**Product**
A counterbalance sandwich valve for both cylinder lines (A and B). It is clamped between a directional valve and its subplate.

**Who needs it and why**
Builders of lifts, presses and handling machines, whose loads must not sink in standstill or run away when lowered.

**What it must do**
- Let oil through freely to lift.
- Hold a load of up to 230 bar, leaking 5 drops a minute at most.
- Lower only as fast as the pump feeds the opposite line, starting at 30 bar or less there (load 230, setting 300).
- Relieve shocks and heat expansion.
- Set each line separately from below 30 bar to at least 300, with common hand tools, and lock it; 3 turns or more from end to end. The lowest setting serves to let a load down by hand.
- Allow worn seats and seals to be exchanged without undoing the stack.

**Limits**
- 300 bar working pressure; no lasting distortion at 450 bar.
- 70 L/min, losing 25 bar at most either way.
- Height 55 mm, width 70 mm, length 250 mm, mass 3.5 kg at most.
- Mineral oil, -20 to 70 °C, cleanliness ISO 4406 18/16/13; indoors.

**Must fit**
- ISO 4401-05 on both faces, sealing to the subplate below. From the centre, in mm: M6 bolts at (±27, ±23), P (0, -16.7), A (10.3, -1.6), B (-10.3, -1.6), T (±23.8, 9.5); ports 11.2 at most.
- Bolts come with the stack.
- The directional valve opens A and B to tank in its middle position.

**Business**
- 1,500 a year.
- Middle-priced: cost matters, but after safe holding.
- We are a hydraulics maker with a general machine shop. Foundries, forges, moulders, sheet-metal shops, heat treaters, platers, grinders and catalogue suppliers are within reach.

# The design

## What the load asks of the valve

- A load at 230 bar, set with a factor of 1.3, needs a setting of 300 bar. Relief pressure rises with flow, so I design for 345 bar.
- I size the passages for 80 L/min, to have something over the 70 asked.
- Lowering 70 L/min from 230 bar turns 0.00117 m³/s × 23 MPa = 27 kW into heat. The machine's cooler must take it.
- The valve needs three states in each line: free flow up, tight hold, metered flow down.

## Decisions

**1. Two screw-in cartridges, one from each end.** Seats built straight into the block would mean undoing the stack for service. Cartridges come out sideways.
- One above the other, two 27 mm mouths with three 3 mm walls need 63 mm of height; 55 is allowed.
- Side by side from one end, both must pass between the bolt holes, which leave 46 - 7.1 = 38.9 mm. Even two slim 18.75 mm bores with three walls need 46.5.
- Opposed, each has the width to itself.

**2. A stepped cartridge, placed by the bolts and T ports.** Between the bolt hole and the T drilling there is 25 mm. A bore of 18.75 at y = -7 leaves about 3.1 mm of wall on each side. A bore of 23 carried through at the same place would leave 0.95 mm beside the bolt. So the cavity steps down from 27 to 23, 18.75 and 18 mm.

**3. Body length from the P port.** P passes between the two noses. Half of its 9.5 mm drilling, 3.05 mm of steel and 59.7 mm of cavity make 67.5, so the body is 135 long. The cavity's drill point takes the wall down to 2.9 mm. The middle is 77 x 62 x 50; the ends are cut down to 57 x 45.

**4. A differential poppet.** A pilot-operated check would hold, but it opens fully and lets the load run ahead. A plain relief poppet on an 11 mm seat would need 95 mm² × 34.5 MPa = 3.3 kN of spring. I let load pressure act only on the ring between a 12.5 mm rod and the 11 mm seat. That is 27.7 mm², or 955 N at 345 bar. A bought die spring, 20 x 32 and 224 N/mm, does this in the 20.25 mm chamber.

**5. Pilot ratio 3.** The ring between the 16.2 mm piston and the rod is 83.4 mm². Lowering then starts at (300 - 230) / 3 = 23 bar, before friction and back pressure. A 1 mm orifice damps the pilot.

**6. The check piston is the other half of the seat.** Its 140° cone closes on the poppet's edge, so one metal contact serves both directions.
- Lifting: the cone moves 2.2 mm toward the nose. The spring gives 16 N on 95 mm², so it opens at 1.7 bar.
- Holding: load pushes both pieces back 0.15 mm, until the check's rim lands on four posts of the sleeve. Only then can the poppet leave the cone.
- Lowering: the poppet lifts 2 mm, of which 1.85 opens the seat: π × 11 × 1.85 × sin 70° = 60 mm².

**7. Few sliding seals.** One PTFE glide ring on a light O-ring seals the rod against the load. The pilot piston relies on a 0.035 mm fit; its leakage comes from the pilot line, not the load.

**8. An adjuster that only turns.** A screw moving along its axis would change length outside and could be wound out under pressure. Here a 14 mm collar bears on a bronze washer inside the housing, and a hexagonal nut travels 4.15 mm on an M8 x 1.25 thread, in 3.32 turns. A stop nut on the adjuster's tail ends the poppet's lift and, through a spacer matched to the spring, the inward travel.

**9. Straight drillings.** An 8 mm slanted passage starts in each cavity's mouth and runs through the side port to A or B on top, so the cartridge closes its open end. A milled pouch removes its feather edge. Two 2.2 mm pilot lines, 80 and 102 mm long, cross to the opposite cavities; each needs one expander plug.

**10. A steel body.** The body's peak stress is estimated at 210 MPa at 345 bar, hence 274 at 450. That is beyond common aluminium bar at about 250 MPa yield, so the body is C45.

## How each piece is made

- **Body:** milled from C45 bar, which avoids patterns and cores at 1,500 a year. Long holes are drilled in the solid before the cavities are bored. It is deburred, its port faces ground, then blackened.
- **Housing:** 42CrMo4 turned from hexagon bar, guide broached, zinc plated. The bore has a lead-in cone and a 1.3 mm chip groove for the broach.
- **Sleeve:** prehardened 42CrMo4, turned, slotted and cross-drilled; both bores ground in one holding, posts ground to length.
- **Poppet:** 100Cr6, turned, hardened; rod, piston and seat ground in one holding, tip lapped.
- **Check piston:** prehardened 42CrMo4, turned; only the head is induction hardened and ground.
- **Adjuster:** 42CrMo4, turned, threaded, socket broached, zinc plated.
- **Travelling nut:** free-cutting steel, turned and tapped.
- **Stop nut:** prehardened 42CrMo4, turned, tapped and slotted.
- **Spacer:** free-cutting steel, turned and ground flat, in 13 thicknesses from 1.15 to 1.75 mm.
- **Check spring:** coiled from 0.7 mm wire.

**Bought:** setting springs (load-tested, length +0/-0.2, rate within 5%), jam nuts 3/8-24 UNF, bronze washers, M3 washers and locknuts, expander plugs, O-rings, PTFE back-up and glide rings. Static O-rings of 1.5 mm cord sit in 1.2 mm of depth, a 20% squeeze; the face rings get 24%.

## Putting it together

1. Wash everything and check the drilling crossings for burrs.
2. Fit washer, seal and travelling nut to the adjuster. Measure the length of this cartridge's setting spring under 939 N, take off 26.25 mm, and fit the spacer nearest to what is left. Then fit the stop nut with thread locker, a trace of it on the rim to hold the spacer. Fit the mouth seal to the housing, put the adjuster in from inside and start the locknut.
3. Fit the energiser and folded glide ring in the sleeve, size the ring with a mandrel, and add the outer seals.
4. Slide in the poppet from the threaded end and the check piston from the nose; add check spring, washer and nut.
5. Run the travelling nut back, drop in the setting spring, and screw the sleeve into the housing with thread locker.
6. Set the cartridge to 300 bar, for at the 212 drawn a load of 230 would run down, and leak-test it at 230.
7. Set the two plugs, screw in the cartridges at 75 Nm, and fit the five face rings.

## Check against the brief

- **Interface:** met. Both faces have the ISO 4401-05 pattern, with 11.1 mm ports at most, 11.2 being allowed.
- **Size:** met; 50 high of 55, 62 wide of 70, 219 long of 250 over the adjusters.
- **Mass:** met, about 3 kg against 3.5.
- **Setting to 300 bar:** met. With the spring at its weakest and shortest, and the 1.15 mm spacer that suits it, (4.4 mm × 213 N/mm + 16 N) / 27.7 mm² = 344 bar; machining may take this to an estimated 337.
- **Setting below 30 bar:** met; (0.05 mm × 224 N/mm + 16 N) / 27.7 mm² = 10 bar nominal, an estimated 23 at worst.
- **Turns, tool and lock:** tool and lock met, with a 4 mm key, and a 9/16 inch spanner for the locknut. There are 3.32 turns from end to end as drawn, but an estimated 3.03 at worst, with the thickest spacer; to be counted with the stiffest spring.
- **Lowering from 30 bar or less:** 23 bar calculated, and 1.3 more for each bar of back pressure; friction to be tested.
- **Control, free lifting, relief of shocks and heat expansion:** to be tested.
- **Holding leakage:** to be tested.
- **Pressure loss:** to be tested. The 8 mm passage is the narrowest place: 23 m/s at 70 L/min, a velocity head of 2.3 bar. The whole loss is estimated at 16 bar at 80 L/min.
- **300 bar working, 450 without distortion:** to be tested. The body's 274 MPa is close to the 300 or so of normalised C45. Its peak must be worked out by finite elements before release; quenched and tempered C45, at about 370, would give room. The housing's thinnest pressed wall, between a 21 mm bore and a 23.8 mm thread root, sees 45 × (23.8² + 21²) / (23.8² - 21²) = 360 MPa, well under the 650 at which its steel yields. The stop nut's seat on the adjuster is the weak spot: at 450 bar it could see about 450 MPa if the thread carried nothing, more than the 400 or so at which free-cutting steel yields. So the nut is of the sleeve's prehardened 42CrMo4, which yields above 650 but takes longer to turn.
- **Oil and temperature:** nitrile and PTFE suit them: nitrile stands about 100 °C, and throttling from 230 bar warms oil of 70 °C by some 14. Cold sealing, and the 0.015 mm rod fit in 18/16/13 oil, to be tested. Blackening and zinc do indoors.
- **Service in the stack:** met for the seats and the cartridges' seals; each cartridge unscrews by its 27 mm hexagon. The five face rings, which do not move, still need the stack undone.
- **Cost:** not costed; machining times and purchase prices at 1,500 a year must show whether it is middle-priced.

**Trade-offs and open points**
- Oil at 345 bar lifts a cartridge with 20 kN against an estimated 22 kN of clamping. At 450 bar its shoulder may lift slightly; the seals are radial. This stays open: 45 MPa × 573 mm² = 26 kN calls for more tightening torque, and a wider shoulder to bear it.
- The spring chamber vents to the valve port, so each bar of back pressure there raises the relief setting by 4.
- The pilot piston passes an estimated 0.1 to 0.9 L/min at 345 bar.
- Set to 212 bar, the valve needs an estimated 265 to relieve 80 L/min. With the same stop for every spring, the highest setting would be nominally 390 bar, above the 345 I design for. So each cartridge has a spacer, matched to its spring, that ends the travelling nut's path where the valve opens within an estimated 10 bar of 345: nominally 4.5 MPa × 27.7 mm² / 224 N/mm = 0.56 mm sooner, which leaves 3.3 turns, or just over 3 with the stiffest spring. One stop for all, early enough for the stiffest, would hold the weakest under 300. Relieving 80 L/min there may still take about 400 bar, which the 450 bar test must cover.
- Turning the adjuster fully clockwise lets the load down, so the locknut matters. Against a wrong turn, a direction mark and a warning must be added beside it; the model has neither yet.
- Walls fall to 1.8 mm between the face-ring recesses of A or B and the nearest T, and to an estimated 2.6 mm at one plug. At 450 bar the first bends with 3 × 45 × (1.35 / 1.8)² = 76 MPa, against C45's 300; the second has yet to be compared with the plug maker's least wall.

design.py (build123d, millimetres) builds the pieces and their assembly, and ends with product, the parts list, where each made piece names the folder of its shop programs.

FILE: design.py
"""Dual counterbalance sandwich valve, ISO 4401 size 05: 345 bar, 80 L/min, pilot ratio 3:1."""
from math import cos, radians, sin, tan

from build123d import *


# Body
CENTRE_L, CENTRE_W, HEIGHT, CENTRE_R = 77, 62, 50, 2
BODY_L, END_W, END_H, END_TOP_R, END_FOOT_R = 135, 57, 45, 8, 3
EDGE = 0.5
AXIS_Y, AXIS_Z_B, AXIS_Z_A = -7, HEIGHT / 2, 22.5  # cartridge B is on the left, A on the right and a little lower

# Faces: ISO 4401-05 (NG10), subplate pattern on top, valve pattern underneath
BOLT_X, BOLT_Y, BOLT_D = 54, 46, 7.1
P, A, B, TA, TB = (0, -16.7), (10.3, -1.6), (-10.3, -1.6), (23.8, 9.5), (-23.8, 9.5)
PORT_D, PORT_DEPTH, THROUGH_D = 11.1, 6.5, 9.5
FACE_RING, FACE_CORD, RECESS_D, RECESS_DEPTH, MOUTH_DEPTH = 12.42, 1.78, 15.7, 1.35, 2.5
DRILL_POINT = 140

# Drillings, set off within their ports to keep 3 of wall
LOAD_D, LOAD_DEPTH, LOAD_SHIFT = 9, 27, 1  # up to the cartridges' noses
A_DEPTH, B_DEPTH = 13, 11.5  # down to the slanted passages
P_DEPTH, P_LOW_D, P_LOW_DEPTH, P_LOW_SHIFT = 36, 8.5, 16, 1.25
T_DEPTH, T_SHIFT = 45, 0.75
SLANT_D, SLANT_L, SLANT_DROP, SLANT_RISE, SLANT_LEAN = 8, 63, 8, 27, 18  # from each cavity's mouth, through port 2 up to A or B
PILOT_D = 2.2
UPPER_Y, UPPER_Z, UPPER_SKEW, UPPER_RISE, UPPER_L = -23.4, 35.7, 13.5, 3.5, 80  # line B to the pilot of cartridge A
LOWER_Y, LOWER_Z, LOWER_L = -9.4, 7, 102  # line A to the pilot of cartridge B
LOBE_D, LOBE_W = 22, 3  # eccentric undercuts that take in the pilot drillings
PLUG_D, PLUG_L, PLUG_DEPTH, PLUG_SWELL = 3, 3.6, 4.5, 0.08  # an expander closes each pilot drilling

# Cavity, depths from the end face
MOUTH_D, SHOULDER = 27, 7  # 75 Nm presses the shoulder with 22 kN, 285 MPa; the oil lifts the cartridge with 20 kN at most
THREAD_D, THREAD_PITCH, THREAD_DEPTH, CORE_DEPTH = 25, 1, 18.5, 22.2
LAND_D, LAND_DEPTH = 23, 35
GALLERY_D, GALLERY_START, GALLERY_DEPTH = 26, 29, 34.5  # port 2
CLEAR_D, CLEAR_DEPTH = 18.75, 44.5  # the nose seal passes the slanted passage unsqueezed
POUCH_D, POUCH_SHIFT, POUCH_L = 16, 4.5, 10  # cuts away the slanted passage's feather edge: the body bears 210 MPa at most
NOSE_D, NOSE_DEPTH, FLOOR_D, FLOOR_DEPTH = 18, 57, 17.5, 59.7
CORE_D = THREAD_D - THREAD_PITCH
LEAD = 1 / tan(radians(30))  # length of a seal's lead-in cone for each mm of radius

# Seals and fits
CAVITY_FIT, STEM_FIT, LAPPED_FIT, CHAMFER, BREAK = 0.1, 0.04, 0.015, 0.3, 0.15  # on the diameter
PISTON_FIT = 0.035  # the tightened threads draw the sleeve's spigot in round the pilot piston; the rod guides the poppet
CORD, GLAND_DEPTH, BACKUP_T, SCARF = 1.5, 1.2, 1, 0.3  # static O-rings and their back-up rings
BACKED_W, TWO_WAY_W = 3.15, 4.15  # glands for one back-up ring and for two
GLIDE_T, GLIDE_W, GLIDE_CORD, GLIDE_DEPTH, GLIDE_GROOVE_W = 0.5, 1.2, 1, 1.35, 1.3  # the one seal that slides: PTFE on a light O-ring

# Housing, z = 0 at the body's end face
HEX_AF, HEX_CORNERS, NECK_L, HEX_L = 27, 30.8, 4, 16.5
CAP_D, CAP_CHAMFER, HOUSING_TOP = 24.6, 1.2, 34
HOUSING_END, HOUSING_THREAD_END, RELIEF_D, RELIEF_W, MOUTH_GLAND = -20.5, -16.5, 23.5, 2, -5
JOINT_D, JOINT_PITCH, JOINT_DEPTH = 21, 0.75, 8  # the sleeve screws in: 30 Nm clamps it with 10 kN against 6 kN of pilot thrust
END_WALL, STEM_D = 6, 10
GUIDE_AF, GUIDE_D, GUIDE_START, GUIDE_RELIEF = 17.2, 17.5, 19.6, 1.3  # hexagon for the travelling nut
CHAMBER_D, CHAMBER_TOP = JOINT_D - JOINT_PITCH, HOUSING_TOP - END_WALL

# Poppet, z = 0 at its tip: a hollow differential piston, which load and pilot push off the check piston's cone
ROD_D, SEAT_D, PISTON_D = 12.5, 11, 16.2  # relief area 27.7 mm2 between rod and seat, pilot area 83 mm2 between piston and rod
ROD_L, PISTON_L, FLANGE_D, FLANGE_T, BOSS_D, BOSS_L, ROOT_R, LIFT = 31.3, 6.8, 19.6, 2, 10, 2.5, 0.8, 2
THROAT_D, THROAT_L, SEAT_CONE_L, TIP_D, TIP_L = 10, 19.1, 1.5, 12, 1  # the throat's floor takes back the jet's thrust
WINDOW_D, WINDOW_Z, WINDOWS = 5.5, 16.2, 4
POCKET_D, POCKET_FLOOR, VENT_D, VENT_Z = 6.2, 21.1, 1.5, 22.2  # vents the spring chamber to port 2 beyond the windows; it passes no seal
BALANCE_Z, BALANCE_W, BALANCE_DEPTH = (25, 26.8, 33.5), 0.7, 0.3  # grooves that centre the lapped lands

# Check piston, z = 0 at its rim's face: no seal rubs on it
HEAD_L, RIM_D, RIM_T, RIM_R, CHECK_CONE, CHECK_STROKE = 2.9, 15, 1.8, 0.4, 140, 2.2  # the cone seals on the poppet's edge
PIN_D, PIN_PLAY, PIN_THREAD_D, PIN_PITCH, PIN_THREAD_L = 4, 0.1, 3, 0.5, 5.5
PIN_PLAIN_L, PIN_RELIEF_D, PIN_RELIEF_W = 0.4, 2.3, 0.5  # the plain length under the relief centres the washer
FOLLOW = 0.15  # the check piston follows the poppet so far, then its rim lands on the sleeve's posts and the seat opens

# Sleeve, z = 0 against the housing's end
SPIGOT_L, SPIGOT_RELIEF_D, SPIGOT_RELIEF_W = 6, 19.8, 1.3
LAND_L, LAND_GLAND, NOSE_L, NOSE_GLAND, GLIDE_GROOVE = 8.5, -7.25, 30.1, -29.1, -23.3
UNDERCUT_D, UNDERCUT_W, PILOT_FLOOR, ORIFICE_D = 16.8, 2, -2.1, 1  # pilot chamber and its damping orifice
RING_D, RING_TOP, RING_W, SIDE_D, SIDE_Z, SIDE_HOLES = 14.3, -7.5, 12, 6, -15, 5  # port 2, open however the poppet is turned
CAGE_D, SLOT_W = 16, 8  # two slots across the nose leave four posts

# Springs: wire, outside, then active coils and free length (check) or free length and rate (setting)
CHECK_WIRE, CHECK_OUTER, CHECK_COILS, CHECK_FREE = 0.7, 5.8, 14, 36  # 16 N, opens at 1.7 bar
MAIN_WIRE, MAIN_OUTER, MAIN_FREE, MAIN_RATE = 4.1, 19.5, 32, 224  # ISO 10243 die spring, bought load-tested

# Adjuster, z = 0 at the collar's bearing face
STUB_D, STUB_PITCH, STUB_TOP, SOCKET_AF, SOCKET_DEPTH = 9.525, 1.058, 15, 4.05, 4  # 3/8-24 UNF; takes a 4 mm key
SOCKET_DRILL, SOCKET_DRILL_DEPTH = 4.15, 5.5
STEM_L, STEM_GLAND, STUB_RELIEF_D, THREAD_RELIEF = 5.6, 1.7, 8.1, 1.5
COLLAR_D, COLLAR_T, WASHER_BORE, WASHER_T = 14, 2, 10.1, 1
SCREW_D, SCREW_PITCH, SCREW_RELIEF_D = 8, 1.25, 6.3
STOP_D, STOP_PITCH, STOP_RELIEF_D, TAIL_L = 6, 0.75, 4.9, 8  # finer than the screw, so the travelling nut cannot drag the stop nut along
STOP_BORE, STOP_BORE_L, STOP_SLOT_W, STOP_SLOT_DEPTH = 8, 8, 2, 1.5  # the stop nut also ends the poppet's lift
NUT_AF, NUT_L, NUT_RECESS_D, NUT_RECESS = 17, 7.9, 14.5, 2.5
TRAVEL, SETTING = 4.15, 2.5  # of the travelling nut: 3.32 turns from 345 bar down to 10, which lets the load down; set to 212
SPACER_BORE, SPACER_T = 8.2, 1.55  # ends the travel at 345 bar: 1.15 to 1.75 thick, matched to each setting spring
LOCKNUT_AF, LOCKNUT_T = 14.3, 5.5  # ASME B18.2.2 jam nut

# Places along a cartridge, from the body's end face
PISTON_TOP = ROD_L + PISTON_L
POPPET_L = PISTON_TOP + FLANGE_T + BOSS_L
CONE_SLOPE = 1 / tan(radians(CHECK_CONE / 2)) / 2  # rise for each mm of diameter
SEAT_Z = HEAD_L + (ROD_D - LAPPED_FIT - SEAT_D) * CONE_SLOPE
PIN_TOP = SEAT_Z + POPPET_L + CHECK_STROKE
SLEEVE_AT = HOUSING_END
POPPET_AT = SLEEVE_AT + SPIGOT_L - PISTON_TOP
CHECK_AT = POPPET_AT - SEAT_Z
SLEEVE_L = SLEEVE_AT - CHECK_AT - FOLLOW
SPRING_AT = POPPET_AT + PISTON_TOP + FLANGE_T
ADJUSTER_AT = CHAMBER_TOP - WASHER_T
NUT_AT = ADJUSTER_AT - COLLAR_T + NUT_RECESS - NUT_L - SETTING
SCREW_END = NUT_AT + SETTING - TRAVEL - SPACER_T - BOSS_L - ADJUSTER_AT
ADJUSTER_END = SCREW_END - TAIL_L
STOP_AT = POPPET_AT + POPPET_L + LIFT
STOP_L = ADJUSTER_AT + SCREW_END - STOP_AT
MAIN_FITTED, CHECK_FITTED = NUT_AT - SPRING_AT, POPPET_L + CHECK_STROKE - POCKET_FLOOR

# Frames with z pointing out of each cavity and each drilling
END_B = Plane((-BODY_L / 2, AXIS_Y, AXIS_Z_B), x_dir=(0, -1, 0), z_dir=(-1, 0, 0))
END_A = Plane((BODY_L / 2, AXIS_Y, AXIS_Z_A), x_dir=(0, 1, 0), z_dir=(1, 0, 0))
SLANT_SIDE = Vector(0, sin(radians(SLANT_LEAN)), cos(radians(SLANT_LEAN)))
SLANTS = [Plane(end.origin - SLANT_SIDE * SLANT_DROP, z_dir=end.z_dir - SLANT_SIDE * tan(radians(SLANT_RISE))) for end in (END_B, END_A)]
UPPER = Plane((BODY_L / 2, UPPER_Y, UPPER_Z), z_dir=(1, -tan(radians(UPPER_SKEW)), -tan(radians(UPPER_RISE))))
LOWER = Plane((-BODY_L / 2, LOWER_Y, LOWER_Z), z_dir=(-1, 0, 0))
PILOTS = [(UPPER, UPPER_L), (LOWER, LOWER_L)]
HEX_TURNS, LOCKNUT_TURNS = (8, 22), (50, 22)  # where the threads come tight, B and A


def point(d):
    """Length of a drill's point."""
    return d / 2 / tan(radians(DRILL_POINT / 2))


def section(outline):
    """Half section of a turned shape, from (diameter, z) corners."""
    with BuildSketch(Plane.XZ) as half:
        Polygon(*[(d / 2, z) for d, z in outline], align=None)
    return half.sketch.face()


def groove(d1, d2, z, width):
    return section([(d1, z), (d2, z), (d2, z + width), (d1, z + width)])


def gland(bore, z, width=BACKED_W):
    """O-ring groove in a piece that seals in this bore."""
    return groove(bore - 2 * GLAND_DEPTH, bore, z, width)


def drilling(d, depth):
    """A blind hole with its point, down from z = 0."""
    with BuildPart() as hole:
        revolve(section([(0, 0), (d, 0), (d, -depth), (0, -depth - point(d))]), Axis.Z)
    return hole.part


def root(piece, z, which=0):
    """The inner edge of the shoulder at z, or with -1 the outer edge of a floor."""
    return piece.edges().filter_by_position(Axis.Z, z - BREAK, z + BREAK).filter_by(GeomType.CIRCLE).sort_by(SortBy.RADIUS)[which]


def lobe(end, depth, pilot):
    """Undercut out to the far side of a pilot drilling: cavity, depth, width, cutter, and its centre in the cavity's frame."""
    crossing = end.to_local_coords(end.offset(LOBE_W / 2 - depth).intersect(Axis(pilot.origin, pilot.z_dir)))
    aim = Vector(crossing.X, crossing.Y)
    return end, depth, LOBE_W, LOBE_D, aim - aim.normalized() * (LOBE_D / 2 - PILOT_D / 2 - CHAMFER)


LOBES = [lobe(END_A, CORE_DEPTH, UPPER), lobe(END_B, CORE_DEPTH, LOWER), lobe(END_A, GALLERY_DEPTH, LOWER)]
LOBES += [(end, CLEAR_DEPTH, POUCH_L, POUCH_D, end.to_local_coords(end.origin + SLANT_SIDE * POUCH_SHIFT)) for end in (END_B, END_A)]
CAVITY = [(0, 0), (MOUTH_D + 2 * EDGE, 0), (MOUTH_D, -EDGE * LEAD), (MOUTH_D, -SHOULDER), (THREAD_D, -SHOULDER),
          (THREAD_D, -THREAD_DEPTH), (CORE_D, -THREAD_DEPTH), (CORE_D, -CORE_DEPTH),
          (LAND_D, -CORE_DEPTH - (CORE_D - LAND_D) / 2 * LEAD), (LAND_D, -GALLERY_START), (GALLERY_D, -GALLERY_START),
          (GALLERY_D, -GALLERY_DEPTH), (LAND_D, -GALLERY_DEPTH), (LAND_D, -LAND_DEPTH),
          (CLEAR_D, -LAND_DEPTH - (LAND_D - CLEAR_D) / 2 * LEAD), (CLEAR_D, -CLEAR_DEPTH),
          (NOSE_D, -CLEAR_DEPTH - (CLEAR_D - NOSE_D) / 2 * LEAD), (NOSE_D, -NOSE_DEPTH), (FLOOR_D, -NOSE_DEPTH),
          (FLOOR_D, -FLOOR_DEPTH), (0, -FLOOR_DEPTH - point(FLOOR_D))]
P_LOW = (P[0], P[1] - P_LOW_SHIFT)
LOAD_B, LOAD_A = [(x, y + LOAD_SHIFT) for x, y in (B, A)]
TANKS = [(x, y + T_SHIFT) for x, y in (TB, TA)]
UNDERSIDE = Rot(180, 0, 0)


def make_body():
    with BuildPart() as cavity:
        revolve(section(CAVITY), Axis.Z)
    with BuildPart() as body:
        with BuildSketch():
            RectangleRounded(CENTRE_L, CENTRE_W, CENTRE_R)
        extrude(amount=HEIGHT)
        chamfer(body.faces().filter_by(Plane.XY).edges(), EDGE)
        with BuildSketch(Plane.YZ) as block:
            with Locations((0, HEIGHT / 2)):
                Rectangle(END_W, END_H)
            fillet(block.vertices().group_by(Axis.Y)[-1], END_TOP_R)
            fillet(block.vertices().group_by(Axis.Y)[0], END_FOOT_R)
        extrude(amount=BODY_L / 2, both=True)
        ends = body.faces().sort_by(Axis.X)
        chamfer(ends[0].edges() + ends[-1].edges(), EDGE)

        with Locations((0, 0, HEIGHT)):
            with GridLocations(BOLT_X, BOLT_Y, 2, 2):
                Hole(BOLT_D / 2)
            for d, depth, places in ((THROUGH_D, P_DEPTH, [P]), (THROUGH_D, PORT_DEPTH, [TB]), (PORT_D, PORT_DEPTH, [A, TA]),
                                     (PORT_D, B_DEPTH, [B]), (LOAD_D, A_DEPTH, [LOAD_A])):
                with Locations(*places):
                    add(drilling(d, depth), mode=Mode.SUBTRACT)
        with Locations(*[Pos(*port) * UNDERSIDE for port in (P, A, B, TA, TB)]):
            CounterBoreHole(PORT_D / 2, RECESS_D / 2, RECESS_DEPTH, MOUTH_DEPTH)
        for d, depth, places in ((THROUGH_D, T_DEPTH, TANKS), (LOAD_D, LOAD_DEPTH, [LOAD_B, LOAD_A]), (P_LOW_D, P_LOW_DEPTH, [P_LOW])):
            with Locations(*[Pos(*place) * UNDERSIDE for place in places]):
                add(drilling(d, depth), mode=Mode.SUBTRACT)

        for mouth, length in PILOTS:
            with Locations(mouth):
                add(drilling(PILOT_D, length), mode=Mode.SUBTRACT)
                Cylinder(PLUG_D / 2, 2 * PLUG_DEPTH, mode=Mode.SUBTRACT)
        with Locations(*SLANTS):
            add(drilling(SLANT_D, SLANT_L), mode=Mode.SUBTRACT)
        with Locations(END_B, END_A):
            add(cavity.part, mode=Mode.SUBTRACT)
        for end, depth, width, cutter, centre in LOBES:
            with BuildSketch(end.offset(-depth)):
                SlotCenterPoint(centre / 2, centre, cutter)
            extrude(amount=width, mode=Mode.SUBTRACT)
    return body.part


NECK_D = MOUTH_D - CAVITY_FIT
HEX_TOP, HEX_BEVEL = NECK_L + HEX_L, (HEX_CORNERS - NECK_D) / 2 / LEAD
HOUSING_NOSE = [(RELIEF_D - 2 * BREAK, HOUSING_END), (RELIEF_D, HOUSING_END + BREAK), (RELIEF_D, HOUSING_THREAD_END),
                (THREAD_D, HOUSING_THREAD_END + (THREAD_D - RELIEF_D) / 2),
                (THREAD_D, -SHOULDER), (NECK_D, -SHOULDER), (NECK_D, NECK_L), (HEX_CORNERS, NECK_L + HEX_BEVEL)]
HOUSING_CAP = [(CAP_D - 2 * CAP_CHAMFER, HOUSING_TOP), (CAP_D, HOUSING_TOP - CAP_CHAMFER), (CAP_D, HEX_TOP),
               (NECK_D, HEX_TOP), (HEX_CORNERS, HEX_TOP - HEX_BEVEL)]
HOUSING_BORE = [(JOINT_D + 2 * BREAK, HOUSING_END), (CHAMBER_D, HOUSING_END + BREAK + JOINT_PITCH / 2), (CHAMBER_D, GUIDE_START),
                (GUIDE_D, GUIDE_START + (CHAMBER_D - GUIDE_D) / 2 / LEAD)]
STEM_MOUTH_D = STEM_D + 2 * CHAMFER


def make_housing():
    with BuildPart() as housing:
        with BuildSketch(Plane.XY.offset(HOUSING_END)):
            RegularPolygon(HEX_AF / 2, 6, major_radius=False)
        extrude(amount=HOUSING_TOP - HOUSING_END)
        end_wall = [(GUIDE_D, CHAMBER_TOP), (STEM_MOUTH_D, CHAMBER_TOP), (STEM_D, CHAMBER_TOP + CHAMFER * LEAD), (STEM_D, HOUSING_TOP)]
        revolve(section(HOUSING_BORE + end_wall + HOUSING_CAP + HOUSING_NOSE[::-1]), Axis.Z, mode=Mode.INTERSECT)
        revolve([gland(MOUTH_D, MOUTH_GLAND), groove(RELIEF_D, THREAD_D, -SHOULDER - RELIEF_W, RELIEF_W),
                 groove(CHAMBER_D, JOINT_D, HOUSING_END, JOINT_DEPTH),
                 groove(GUIDE_D, CHAMBER_D, CHAMBER_TOP - GUIDE_RELIEF, GUIDE_RELIEF)], Axis.Z, mode=Mode.SUBTRACT)
        with BuildSketch(Plane.XY.offset(GUIDE_START)):
            RegularPolygon(GUIDE_AF / 2, 6, major_radius=False)
        extrude(amount=CHAMBER_TOP - GUIDE_START, mode=Mode.SUBTRACT)
    return housing.part


def cross_holes(d, z, count=1):
    """Radial holes, evenly spaced, the first toward +x."""
    with BuildPart() as holes:
        with PolarLocations(0, count), Locations(Pos(0, 0, z) * Rot(0, 90, 0)):
            Cylinder(d / 2, LAND_D, align=(Align.CENTER, Align.CENTER, Align.MIN))
    return holes.part


NOSE, LAND, ORIFICE_Z = NOSE_D - CAVITY_FIT, LAND_D - CAVITY_FIT, PILOT_FLOOR + UNDERCUT_W / 2
SLEEVE_OUT = [(CAGE_D, -SLEEVE_L), (CAGE_D, -NOSE_L), (NOSE - 2 * CHAMFER, -NOSE_L), (NOSE, CHAMFER - NOSE_L), (NOSE, -LAND_L),
              (LAND - 2 * EDGE, -LAND_L), (LAND, EDGE - LAND_L), (LAND, 0)]
SPIGOT = [(SPIGOT_RELIEF_D, SPIGOT_L), (JOINT_D, SPIGOT_L - (JOINT_D - SPIGOT_RELIEF_D) / 2), (JOINT_D, 0)]
SLEEVE_IN = [(PISTON_D + 2 * ROOT_R, SPIGOT_L), (PISTON_D, SPIGOT_L - ROOT_R), (PISTON_D, PILOT_FLOOR),
             (ROD_D + 2 * CHAMFER, PILOT_FLOOR), (ROD_D, PILOT_FLOOR - CHAMFER)]
POST_BEVEL = [(ROD_D, RIM_R - SLEEVE_L), (ROD_D + 2 * RIM_R, -SLEEVE_L)]
GLIDE_ROOT_D = ROD_D + 2 * GLIDE_DEPTH


def make_sleeve():
    with BuildPart() as sleeve:
        revolve(section(SLEEVE_OUT + SPIGOT[::-1] + SLEEVE_IN + POST_BEVEL), Axis.Z)
        revolve([gland(NOSE_D, NOSE_GLAND), gland(LAND_D, LAND_GLAND, TWO_WAY_W), groove(SPIGOT_RELIEF_D, JOINT_D, 0, SPIGOT_RELIEF_W),
                 groove(PISTON_D, UNDERCUT_D, PILOT_FLOOR, UNDERCUT_W), groove(ROD_D, RING_D, RING_TOP - RING_W, RING_W),
                 groove(ROD_D, GLIDE_ROOT_D, GLIDE_GROOVE, GLIDE_GROOVE_W)], Axis.Z, mode=Mode.SUBTRACT)
        add([cross_holes(SIDE_D, SIDE_Z, SIDE_HOLES), cross_holes(ORIFICE_D, ORIFICE_Z)], mode=Mode.SUBTRACT)
        with BuildSketch(Plane.XY.offset(-NOSE_L)):
            Rectangle(NOSE_D, SLOT_W)
            Rectangle(SLOT_W, NOSE_D)
        extrude(amount=NOSE_L - SLEEVE_L, mode=Mode.SUBTRACT)
    return sleeve.part


ROD, PISTON, PIN_GUIDE_D = ROD_D - LAPPED_FIT, PISTON_D - PISTON_FIT, PIN_D + PIN_PLAY
POPPET_OUT = [(TIP_D, 0), (ROD, TIP_L), (ROD, ROD_L), (PISTON, ROD_L), (PISTON, PISTON_TOP)]
POPPET_BOSS = [(BOSS_D - 2 * CHAMFER, POPPET_L), (BOSS_D, POPPET_L - CHAMFER), (BOSS_D, POPPET_L - BOSS_L), (FLANGE_D, POPPET_L - BOSS_L)]
SEAT_CONE = [(SEAT_D, 0), (THROAT_D, SEAT_CONE_L)]
BALANCE_GROOVES = [(ROD if z < ROD_L else PISTON, z) for z in BALANCE_Z]


def make_poppet():
    inside = [(POCKET_D, POPPET_L), (POCKET_D, POCKET_FLOOR), (PIN_GUIDE_D, POCKET_FLOOR), (PIN_GUIDE_D, THROAT_L), (THROAT_D, THROAT_L)]
    with BuildPart() as poppet:
        revolve(section(POPPET_OUT + [(FLANGE_D, PISTON_TOP)] + POPPET_BOSS[::-1] + inside + SEAT_CONE[::-1]), Axis.Z)
        fillet([root(poppet, z) for z in (ROD_L, PISTON_TOP, POPPET_L - BOSS_L)] + [root(poppet, THROAT_L, -1)], ROOT_R)
        revolve([groove(d - 2 * BALANCE_DEPTH, d, z, BALANCE_W) for d, z in BALANCE_GROOVES], Axis.Z, mode=Mode.SUBTRACT)
        add([cross_holes(WINDOW_D, WINDOW_Z, WINDOWS), cross_holes(VENT_D, VENT_Z)], mode=Mode.SUBTRACT)
    return poppet.part


PIN_END, PIN_ROOT = PIN_TOP + PIN_THREAD_L, HEAD_L + (ROD - PIN_D) * CONE_SLOPE
PIN_RELIEF = PIN_TOP + PIN_PLAIN_L
PIN_TIP = [(PIN_RELIEF_D, PIN_END), (PIN_THREAD_D, PIN_END - (PIN_THREAD_D - PIN_RELIEF_D) / 2), (PIN_THREAD_D, PIN_TOP), (PIN_D, PIN_TOP)]
CHECK_HEAD = [(PIN_D, PIN_ROOT), (ROD, HEAD_L), (ROD, 0), (RIM_D, 0)]


def make_check_piston():
    with BuildPart() as piston:
        revolve(section([(0, PIN_END)] + PIN_TIP + CHECK_HEAD + [(RIM_D, -RIM_T), (0, -RIM_T)]), Axis.Z)
        fillet([root(piston, z) for z in (0, PIN_ROOT)], RIM_R)
        revolve(groove(PIN_RELIEF_D, PIN_THREAD_D, PIN_RELIEF, PIN_RELIEF_W), Axis.Z, mode=Mode.SUBTRACT)
    return piston.part


STOP_CHAMFER, STUB_CHAMFER = (STOP_D - STOP_RELIEF_D) / 2, (STUB_D - STUB_RELIEF_D) / 2
ADJUSTER_IN = [(STOP_RELIEF_D, ADJUSTER_END), (STOP_D, ADJUSTER_END + STOP_CHAMFER), (STOP_D, SCREW_END),
               (SCREW_D - 2 * EDGE, SCREW_END), (SCREW_D, SCREW_END + EDGE), (SCREW_D, -COLLAR_T), (COLLAR_D, -COLLAR_T), (COLLAR_D, 0)]
ADJUSTER_OUT = [(STUB_RELIEF_D, STUB_TOP), (STUB_D, STUB_TOP - STUB_CHAMFER), (STUB_D, STEM_L), (STEM_D - STEM_FIT, STEM_L), (STEM_D - STEM_FIT, 0)]


def make_adjuster():
    with BuildPart() as adjuster:
        revolve(section([(0, ADJUSTER_END)] + ADJUSTER_IN + ADJUSTER_OUT[::-1] + [(0, STUB_TOP)]), Axis.Z)
        revolve([gland(STEM_D, STEM_GLAND), groove(STUB_RELIEF_D, STUB_D, STEM_L, THREAD_RELIEF),
                 groove(SCREW_RELIEF_D, SCREW_D, -COLLAR_T - RELIEF_W, RELIEF_W),
                 groove(STOP_RELIEF_D, STOP_D, SCREW_END - THREAD_RELIEF, THREAD_RELIEF)], Axis.Z, mode=Mode.SUBTRACT)
        with Locations((0, 0, STUB_TOP)):
            add(drilling(SOCKET_DRILL, SOCKET_DRILL_DEPTH), mode=Mode.SUBTRACT)
        with BuildSketch(Plane.XY.offset(STUB_TOP)):
            RegularPolygon(SOCKET_AF / 2, 6, major_radius=False)
        extrude(amount=-SOCKET_DEPTH, mode=Mode.SUBTRACT)
    return adjuster.part


def bevel(af, z, way):
    """The 30 degree cone on a hexagon's corners at its end face z; way leads into the hexagon."""
    face_d, corners = af - EDGE, af / cos(radians(30)) + EDGE
    return [(face_d, z), (corners, z + way * (corners - face_d) / 2 / LEAD)]


NUT_BOSS = [(BOSS_D - 2 * BREAK, -BOSS_L), (BOSS_D, BREAK - BOSS_L), (BOSS_D, 0)]
NUT_BEVEL = bevel(NUT_AF, NUT_L, -1)


def make_travelling_nut():
    """z = 0 on the setting spring."""
    with BuildPart() as nut:
        with BuildSketch(Plane.XY.offset(-BOSS_L)):
            RegularPolygon(NUT_AF / 2, 6, major_radius=False)
        extrude(amount=BOSS_L + NUT_L)
        revolve(section([(0, -BOSS_L)] + NUT_BOSS + [(NUT_BEVEL[1][0], 0)] + NUT_BEVEL[::-1] + [(0, NUT_L)]), Axis.Z, mode=Mode.INTERSECT)
        with Locations((0, 0, NUT_L)):
            CounterBoreHole(SCREW_D / 2, NUT_RECESS_D / 2, NUT_RECESS)
    return nut.part


def make_stop_nut():
    """z = 0 at the slotted end, which faces the poppet."""
    with BuildPart() as nut:
        Cylinder(BOSS_D / 2, STOP_L, align=(Align.CENTER, Align.CENTER, Align.MIN))
        with Locations(UNDERSIDE):
            CounterBoreHole(STOP_D / 2, STOP_BORE / 2, STOP_BORE_L)
        Box(2 * BOSS_D, STOP_SLOT_W, 2 * STOP_SLOT_DEPTH, mode=Mode.SUBTRACT)
    return nut.part


def make_locknut():
    with BuildPart() as nut:
        with BuildSketch():
            RegularPolygon(LOCKNUT_AF / 2, 6, major_radius=False)
        extrude(amount=LOCKNUT_T)
        revolve(section([(STUB_D, 0)] + bevel(LOCKNUT_AF, 0, 1) + bevel(LOCKNUT_AF, LOCKNUT_T, -1)[::-1] + [(STUB_D, LOCKNUT_T)]),
                Axis.Z, mode=Mode.INTERSECT)
    return nut.part


def ring(inner, outer, length):
    with BuildPart() as tube:
        with BuildSketch():
            Circle(outer / 2)
            Circle(inner / 2, mode=Mode.SUBTRACT)
        extrude(amount=length)
    return tube.part


CHECK_WASHER_BORE, CHECK_WASHER_D, CHECK_WASHER_T = 3.2, 7, 0.5  # ISO 7089 M3
CHECK_NUT_AF, CHECK_NUT_T, CHECK_NUT_COLLAR, CHECK_NUT_H = 5.5, 2.4, 5.2, 4  # ISO 10511 M3


def make_check_nut():
    with BuildPart() as nut:
        with BuildSketch():
            RegularPolygon(CHECK_NUT_AF / 2, 6, major_radius=False)
        extrude(amount=CHECK_NUT_T)
        Cylinder(CHECK_NUT_COLLAR / 2, CHECK_NUT_H, align=(Align.CENTER, Align.CENTER, Align.MIN))
        Hole(PIN_THREAD_D / 2)
    return nut.part


def make_check_washer():
    return ring(CHECK_WASHER_BORE, CHECK_WASHER_D, CHECK_WASHER_T)


def make_thrust_washer():
    return ring(WASHER_BORE, COLLAR_D, WASHER_T)


def make_spacer():
    return ring(SPACER_BORE, BOSS_D, SPACER_T)


def make_setting_spring():
    return ring(MAIN_OUTER - 2 * MAIN_WIRE, MAIN_OUTER, MAIN_FITTED)


def make_check_spring():
    return ring(CHECK_OUTER - 2 * CHECK_WIRE, CHECK_OUTER, CHECK_FITTED)


GLIDE_D = ROD_D + 2 * GLIDE_T


def make_glide_ring():
    return ring(ROD, GLIDE_D, GLIDE_W)


def make_backup_ring(bore):
    with BuildPart() as backup:
        add(ring(bore - 2 * GLAND_DEPTH, bore, BACKUP_T))
        with Locations((bore / 2, 0, BACKUP_T / 2)):
            Box(4 * GLAND_DEPTH, SCARF, 4 * BACKUP_T, rotation=(30, 0, 0), mode=Mode.SUBTRACT)
    return backup.part


def make_o_ring(inner, cord=CORD):
    """As sold, before it is squeezed."""
    with BuildPart() as o_ring:
        Torus((inner + cord) / 2, cord / 2)
    return o_ring.part


def make_plug():
    """As set: the ball is driven into the sleeve, and swells it."""
    with BuildPart() as plug:
        Cylinder((PLUG_D + PLUG_SWELL) / 2, PLUG_L, align=(Align.CENTER, Align.CENTER, Align.MIN))
        with Locations((0, 0, PLUG_L)):
            Hole(PILOT_D / 2, EDGE)
    return plug.part


def ring_size(bore):
    """Inside diameter of the O-ring that seals in this bore."""
    return bore - 2.5


def in_both(piece, z, turns=HEX_TURNS):
    """A copy in cartridge B and one in cartridge A."""
    return [end.location * Pos(0, 0, z) * Rot(0, 0, turn) * piece for end, turn in zip((END_B, END_A), turns)]


def seals(bore, z):
    """O-rings in a gland at z, clear of a back-up ring at its outer end."""
    return in_both(make_o_ring(ring_size(bore)), z + (BACKED_W - BACKUP_T) / 2)


def backups(bore, z, width=BACKED_W):
    """Back-up rings at the outer end of a gland at z."""
    return in_both(make_backup_ring(bore), z + width - BACKUP_T)


if __name__ == "__main__":
    face_ring, plug = make_o_ring(FACE_RING, FACE_CORD), make_plug()
    land, glide = SLEEVE_AT + LAND_GLAND, SLEEVE_AT + GLIDE_GROOVE + GLIDE_GROOVE_W / 2
    assembly = Compound(children=[
        Location() * make_body(),  # Body-1
        *in_both(make_housing(), 0),  # Housing
        *in_both(make_adjuster(), ADJUSTER_AT),  # Adjuster
        *in_both(make_locknut(), HOUSING_TOP, LOCKNUT_TURNS),  # Locknut
        *in_both(make_thrust_washer(), ADJUSTER_AT),  # Thrust washer
        *in_both(make_travelling_nut(), NUT_AT),  # Travelling nut
        *in_both(make_stop_nut(), STOP_AT),  # Stop nut
        *in_both(make_spacer(), STOP_AT + STOP_L),  # Spacer
        *in_both(make_setting_spring(), SPRING_AT),  # Setting spring
        *in_both(make_sleeve(), SLEEVE_AT),  # Sleeve
        *in_both(make_poppet(), POPPET_AT),  # Poppet
        *in_both(make_check_piston(), CHECK_AT),  # Check piston
        *in_both(make_check_spring(), POPPET_AT + POCKET_FLOOR),  # Check spring
        *in_both(make_check_washer(), CHECK_AT + PIN_TOP),  # Check washer
        *in_both(make_check_nut(), CHECK_AT + PIN_TOP + CHECK_WASHER_T),  # Check nut
        *in_both(make_glide_ring(), glide - GLIDE_W / 2),  # Glide ring
        *in_both(make_o_ring(GLIDE_D, GLIDE_CORD), glide),  # Glide ring energiser
        *seals(MOUTH_D, MOUTH_GLAND),  # Mouth seal
        *seals(LAND_D, land + BACKUP_T),  # Land seal
        *seals(NOSE_D, SLEEVE_AT + NOSE_GLAND),  # Nose seal
        *seals(STEM_D, ADJUSTER_AT + STEM_GLAND),  # Adjuster seal
        *backups(MOUTH_D, MOUTH_GLAND),  # Mouth back-up ring
        *[*backups(LAND_D, land, TWO_WAY_W), *in_both(make_backup_ring(LAND_D), land)],  # Land back-up ring
        *backups(NOSE_D, SLEEVE_AT + NOSE_GLAND),  # Nose back-up ring
        *backups(STEM_D, ADJUSTER_AT + STEM_GLAND),  # Adjuster back-up ring
        *[Pos(*port, RECESS_DEPTH - FACE_CORD / 2) * face_ring for port in (P, A, B, TA, TB)],  # Face ring
        *[mouth.offset(-PLUG_DEPTH).location * plug for mouth in (UPPER, LOWER)],  # Plug
    ])

    def made(folder, material, finish="steel", **more):
        return {"folder": folder, "material": material, "finish": finish, **more}

    def bought(name, material, finish, grams, **more):
        return {"bought": name, "material": material, "finish": finish, "grams": grams, **more}

    def o_ring(inner, cord=CORD):
        return {"bought": f"ORING {inner:g}x{cord:g}", "material": "rubber NBR", "finish": "black rubber"}  # 90 Shore A; the energiser 70

    def backup_ring(bore):
        return bought(f"scarf-cut PTFE back-up ring {bore - 2 * GLAND_DEPTH:g} x {bore:g} x {BACKUP_T:g}", "PTFE", "white plastic", 0.2, flexible=True)

    def thread(male, d, pitch, start, stop, frame=Plane.XY):
        return {"male": male, "d": d, "pitch": pitch, "from": tuple(frame.offset(start).origin), "to": tuple(frame.offset(stop).origin)}

    ALLOY = "alloy steel 42CrMo4"  # the bar comes quenched and tempered to 30 HRC
    FREE_CUTTING = "free-cutting steel 11SMnPb30"
    STATIC_SEALS = {"Mouth": MOUTH_D, "Land": LAND_D, "Nose": NOSE_D, "Adjuster": STEM_D}
    pieces = {
        "Body": made("body", "steel C45", "blackened steel",
                     threads=[thread(False, THREAD_D, THREAD_PITCH, -SHOULDER, -THREAD_DEPTH, end) for end in (END_B, END_A)]),
        "Housing": made("housing", ALLOY, "zinc steel", threads=[thread(True, THREAD_D, THREAD_PITCH, HOUSING_THREAD_END, -SHOULDER - RELIEF_W),
                                                                 thread(False, JOINT_D, JOINT_PITCH, HOUSING_END, HOUSING_END + JOINT_DEPTH)]),
        "Adjuster": made("adjuster", ALLOY, "zinc steel", threads=[thread(True, STUB_D, STUB_PITCH, STUB_TOP, STEM_L + THREAD_RELIEF),
                                                                   thread(True, SCREW_D, SCREW_PITCH, SCREW_END, -COLLAR_T - RELIEF_W),
                                                                   thread(True, STOP_D, STOP_PITCH, ADJUSTER_END, SCREW_END - THREAD_RELIEF)]),
        "Travelling nut": made("travelling_nut", FREE_CUTTING, threads=[thread(False, SCREW_D, SCREW_PITCH, -BOSS_L, NUT_L - NUT_RECESS)]),
        "Spacer": made("spacer", FREE_CUTTING),
        "Stop nut": made("stop_nut", ALLOY, threads=[thread(False, STOP_D, STOP_PITCH, STOP_BORE_L, STOP_L)]),
        "Sleeve": made("sleeve", ALLOY, threads=[thread(True, JOINT_D, JOINT_PITCH, SPIGOT_L, SPIGOT_RELIEF_W)]),
        "Poppet": made("poppet", "bearing steel 100Cr6"),
        "Check piston": made("check_piston", ALLOY, threads=[thread(True, PIN_THREAD_D, PIN_PITCH, PIN_END, PIN_RELIEF + PIN_RELIEF_W)]),
        "Check spring": made("check_spring", "spring steel"),
        "Setting spring": bought(f"die spring ISO 10243 20 x {MAIN_FREE} extra heavy, unpainted, ends ground, free length {MAIN_FREE}, {MAIN_RATE} N/mm; "
                                 "load-tested: length +0/-0.2, rate within 5%", "spring steel", "steel", 33),
        "Locknut": bought("hexagon jam nut 3/8-24 UNF, ASME B18.2.2", "steel", "zinc steel", 5, threads=[thread(False, STUB_D, STUB_PITCH, 0, LOCKNUT_T)]),
        "Thrust washer": bought(f"bronze thrust washer {STEM_D} x {COLLAR_D} x {WASHER_T}", "phosphor bronze", "bronze", 0.7),
        "Check washer": {"bought": f"ISO7089 M{PIN_THREAD_D}"},
        "Check nut": {"bought": f"ISO10511 M{PIN_THREAD_D}"},
        "Plug": bought(f"ball expander plug MB 850-030, {PLUG_D} x {PLUG_L}", "stainless steel 303", "steel", 0.2),
        "Glide ring": bought(f"bronze-filled PTFE rod glide ring {ROD_D:g} x {GLIDE_D:g} x {GLIDE_W:g}", "PTFE", "brown plastic", 0.1, flexible=True),
        "Glide ring energiser": o_ring(GLIDE_D, GLIDE_CORD),
        "Face ring": o_ring(FACE_RING, FACE_CORD),
        **{f"{name} seal": o_ring(ring_size(bore)) for name, bore in STATIC_SEALS.items()},
        **{f"{name} back-up ring": backup_ring(bore) for name, bore in STATIC_SEALS.items()},
    }

    bodies, joints, stops, couples, springs, flows = {"body": ["Body-1"]}, [], [], [], [], []
    order = [{"put": ["Body-1"]}] + [{"put": [f"Plug-{n}"], "from": tuple(mouth.z_dir), "travel": 12} for n, mouth in ((1, UPPER), (2, LOWER))]
    OIL = {"of": "mineral oil", "bar": 345}
    LOWEST, HIGHEST, SLACK = -360 * SETTING / SCREW_PITCH, 360 * (TRAVEL - SETTING) / SCREW_PITCH, 90
    OFF = 360 * (ADJUSTER_AT + STUB_TOP + EDGE - HOUSING_TOP) / STUB_PITCH
    for n, side, end, port, opposite in ((1, "B", END_B, B, A), (2, "A", END_A, A, B)):
        out, inward = tuple(end.z_dir), tuple(-end.z_dir)
        poppet, check, adjuster, nut, lock = (f"{name} {side}" for name in ("poppet", "check", "adjuster", "nut", "locknut"))

        def copies(*names):
            return [f"{name}-{n}" for name in names]

        def at(z, r=0):
            return tuple(end.from_local_coords((r, 0, z)))

        def put(name, way=None, travel=40, number=n):
            step = {"put": [f"{name} {side}" if name[0] == "@" else f"{name}-{number}"]}
            return {**step, "from": way, "travel": travel} if way else step

        def group(name, *steps):
            return {"group": f"{name} {side}", "steps": list(steps)}

        bodies |= {poppet: copies("Poppet"), check: copies("Check piston", "Check washer", "Check nut"),
                   nut: copies("Travelling nut"), lock: copies("Locknut"),
                   adjuster: copies("Adjuster", "Adjuster seal", "Adjuster back-up ring", "Thrust washer", "Spacer", "Stop nut")}  # the washer floats
        joints += [
            {"name": poppet, "type": "slide", "on": "body", "moves": poppet, "at": at(POPPET_AT), "axis": out, "range": [0, LIFT], "holds_by": "load"},
            {"name": check, "type": "slide", "on": "body", "moves": check, "at": at(CHECK_AT), "axis": inward, "range": [0, CHECK_STROKE], "holds_by": "load"},
            {"name": adjuster, "type": "hinge", "on": "body", "moves": adjuster, "at": at(ADJUSTER_AT), "axis": out, "range": [LOWEST, HIGHEST],
             "after": {lock: SLACK}, "holds_by": copies("Locknut", "Housing")},
            {"name": nut, "type": "slide", "on": "body", "moves": nut, "at": at(NUT_AT), "axis": inward, "range": [-SETTING, TRAVEL - SETTING]},
            {"name": lock, "type": "screw", "on": adjuster, "moves": lock, "at": at(HOUSING_TOP), "axis": out, "pitch": STUB_PITCH,
             "range": [0, OFF], "comes_out": True}]
        couples += [{"follows": nut, "drive": adjuster, "ratio": SCREW_PITCH / 360, "between": copies("Travelling nut", "Adjuster")}]
        stops += [{"joint": joint, "at": value, "between": copies(*pair)} for joint, value, pair in (
            (poppet, 0, ("Poppet", "Sleeve")), (poppet, LIFT, ("Poppet", "Stop nut")),
            (check, 0, ("Check piston", "Poppet")), (check, CHECK_STROKE, ("Check washer", "Poppet")),
            (nut, -SETTING, ("Travelling nut", "Adjuster")), (nut, TRAVEL - SETTING, ("Travelling nut", "Spacer")),
            (lock, 0, ("Locknut", "Housing")))]
        springs += [{"copy": f"Setting spring-{n}", "from": [poppet, at(SPRING_AT)], "to": [nut, at(NUT_AT)]},
                    {"copy": f"Check spring-{n}", "from": [poppet, at(POPPET_AT + POCKET_FLOOR)], "to": [check, at(CHECK_AT + PIN_TOP)]}]
        top, bottom = (*port, HEIGHT - 2), (*port, 4)
        pilot_chamber, spring_chamber = at(SLEEVE_AT + PILOT_FLOOR + EDGE, PISTON_D / 2 - EDGE), at(STOP_AT - LIFT / 2, BOSS_D / 2 - EDGE)
        flows += [{**OIL, "in": top, "out": bottom, "open": {check: CHECK_STROKE}, "shut": {check: 0}, "bore": SLANT_D},
                  {**OIL, "in": bottom, "out": top, "open": {poppet: LIFT}, "shut": {poppet: 0}, "bore": SLANT_D},
                  {**OIL, "in": (*opposite, HEIGHT - 2), "out": pilot_chamber}, {**OIL, "in": top, "out": spring_chamber}]
        order += [  # a cartridge is built with its spring slack, and is set afterwards
            group("adjuster", put("Adjuster"), put("Thrust washer", out, 20), put("Adjuster seal", out, 20), put("Adjuster back-up ring", out, 20),
                  put("Travelling nut", inward), put("Spacer", inward, 15), put("Stop nut", inward, 15)),
            group("sleeve", put("Sleeve"), put("Glide ring energiser", inward, 15),
                  {**put("Glide ring"), "in_place": "opened"},  # goes in folded to a kidney, is opened in its groove and sized with a mandrel
                  put("Nose back-up ring", inward, 15), put("Nose seal", inward, 15),
                  put("Land back-up ring", inward), put("Land seal", inward), put("Land back-up ring", inward, number=n + 2),
                  put("Poppet", out, 45), put("Check piston", inward, 60), put("Check spring", out),
                  put("Check washer", out, 10), put("Check nut", out, 10)),
            group("cartridge", put("Housing"), put("Mouth back-up ring", inward), put("Mouth seal", inward),
                  put("@adjuster", inward, 70), put("Locknut", out, 15), put("Setting spring", inward, 50), put("@sleeve", inward, 25)),
            put("@cartridge", out, 60)]
    face_rings = [f"Face ring-{n}" for n in range(1, 6)]
    order += [{"put": face_rings, "from": [0, 0, -1], "travel": 5}]
    flows += [{**OIL, "in": (*port, HEIGHT - 2), "out": (*port, 4), "bore": 8} for port in (P, TA, TB)]

    product = {
        "name": "Dual counterbalance sandwich valve, NG10",
        "yearly": 1500,
        "pieces": pieces,
        "bodies": bodies,
        "joins": [[name, "Body-1", "press"] for name in face_rings + ["Plug-1", "Plug-2"]]  # each ring is 0.3 larger than its recess
        + [[f"{a}-{n}", f"{b}-{n}", "glue"] for a, b in (("Stop nut", "Adjuster"), ("Spacer", "Stop nut"), ("Sleeve", "Housing")) for n in (1, 2)],  # medium thread locker, which also seals
        "joints": joints,
        "stops": stops,
        "couples": couples,
        "springs": springs,
        "order": order,
        "show": [{"move": {"locknut B": SLACK}, "seconds": 0.6}, {"move": {"adjuster B": HIGHEST}, "seconds": 1.2},
                 {"move": {"locknut B": 0}, "seconds": 0.6},
                 {"move": {"check A": CHECK_STROKE, "poppet B": LIFT}, "seconds": 1}, {"move": {"check A": 0, "poppet B": 0}, "seconds": 0.8},
                 {"move": {"check B": CHECK_STROKE, "poppet A": LIFT}, "seconds": 1}, {"move": {"check B": 0, "poppet A": 0}, "seconds": 0.8}],
        "stands": False,
        "mounted": ["Body-1"],
        "part_of": "hydraulic valve stack",
        "spec": {"size": [BODY_L + 2 * (ADJUSTER_AT + STUB_TOP), CENTRE_W, HEIGHT], "grams": 3000,
                 "mates": [["Body-1", "NG10 subplate", [0, 0, HEIGHT], [0, 0, 1]], ["Body-1", "NG10 valve", [0, 0, 0], [0, 0, -1]]],
                 "loads": [{"in": name, "bar": OIL["bar"]} for name in ("Body-1", "Housing-1", "Sleeve-1")],
                 "flows": flows},
    }
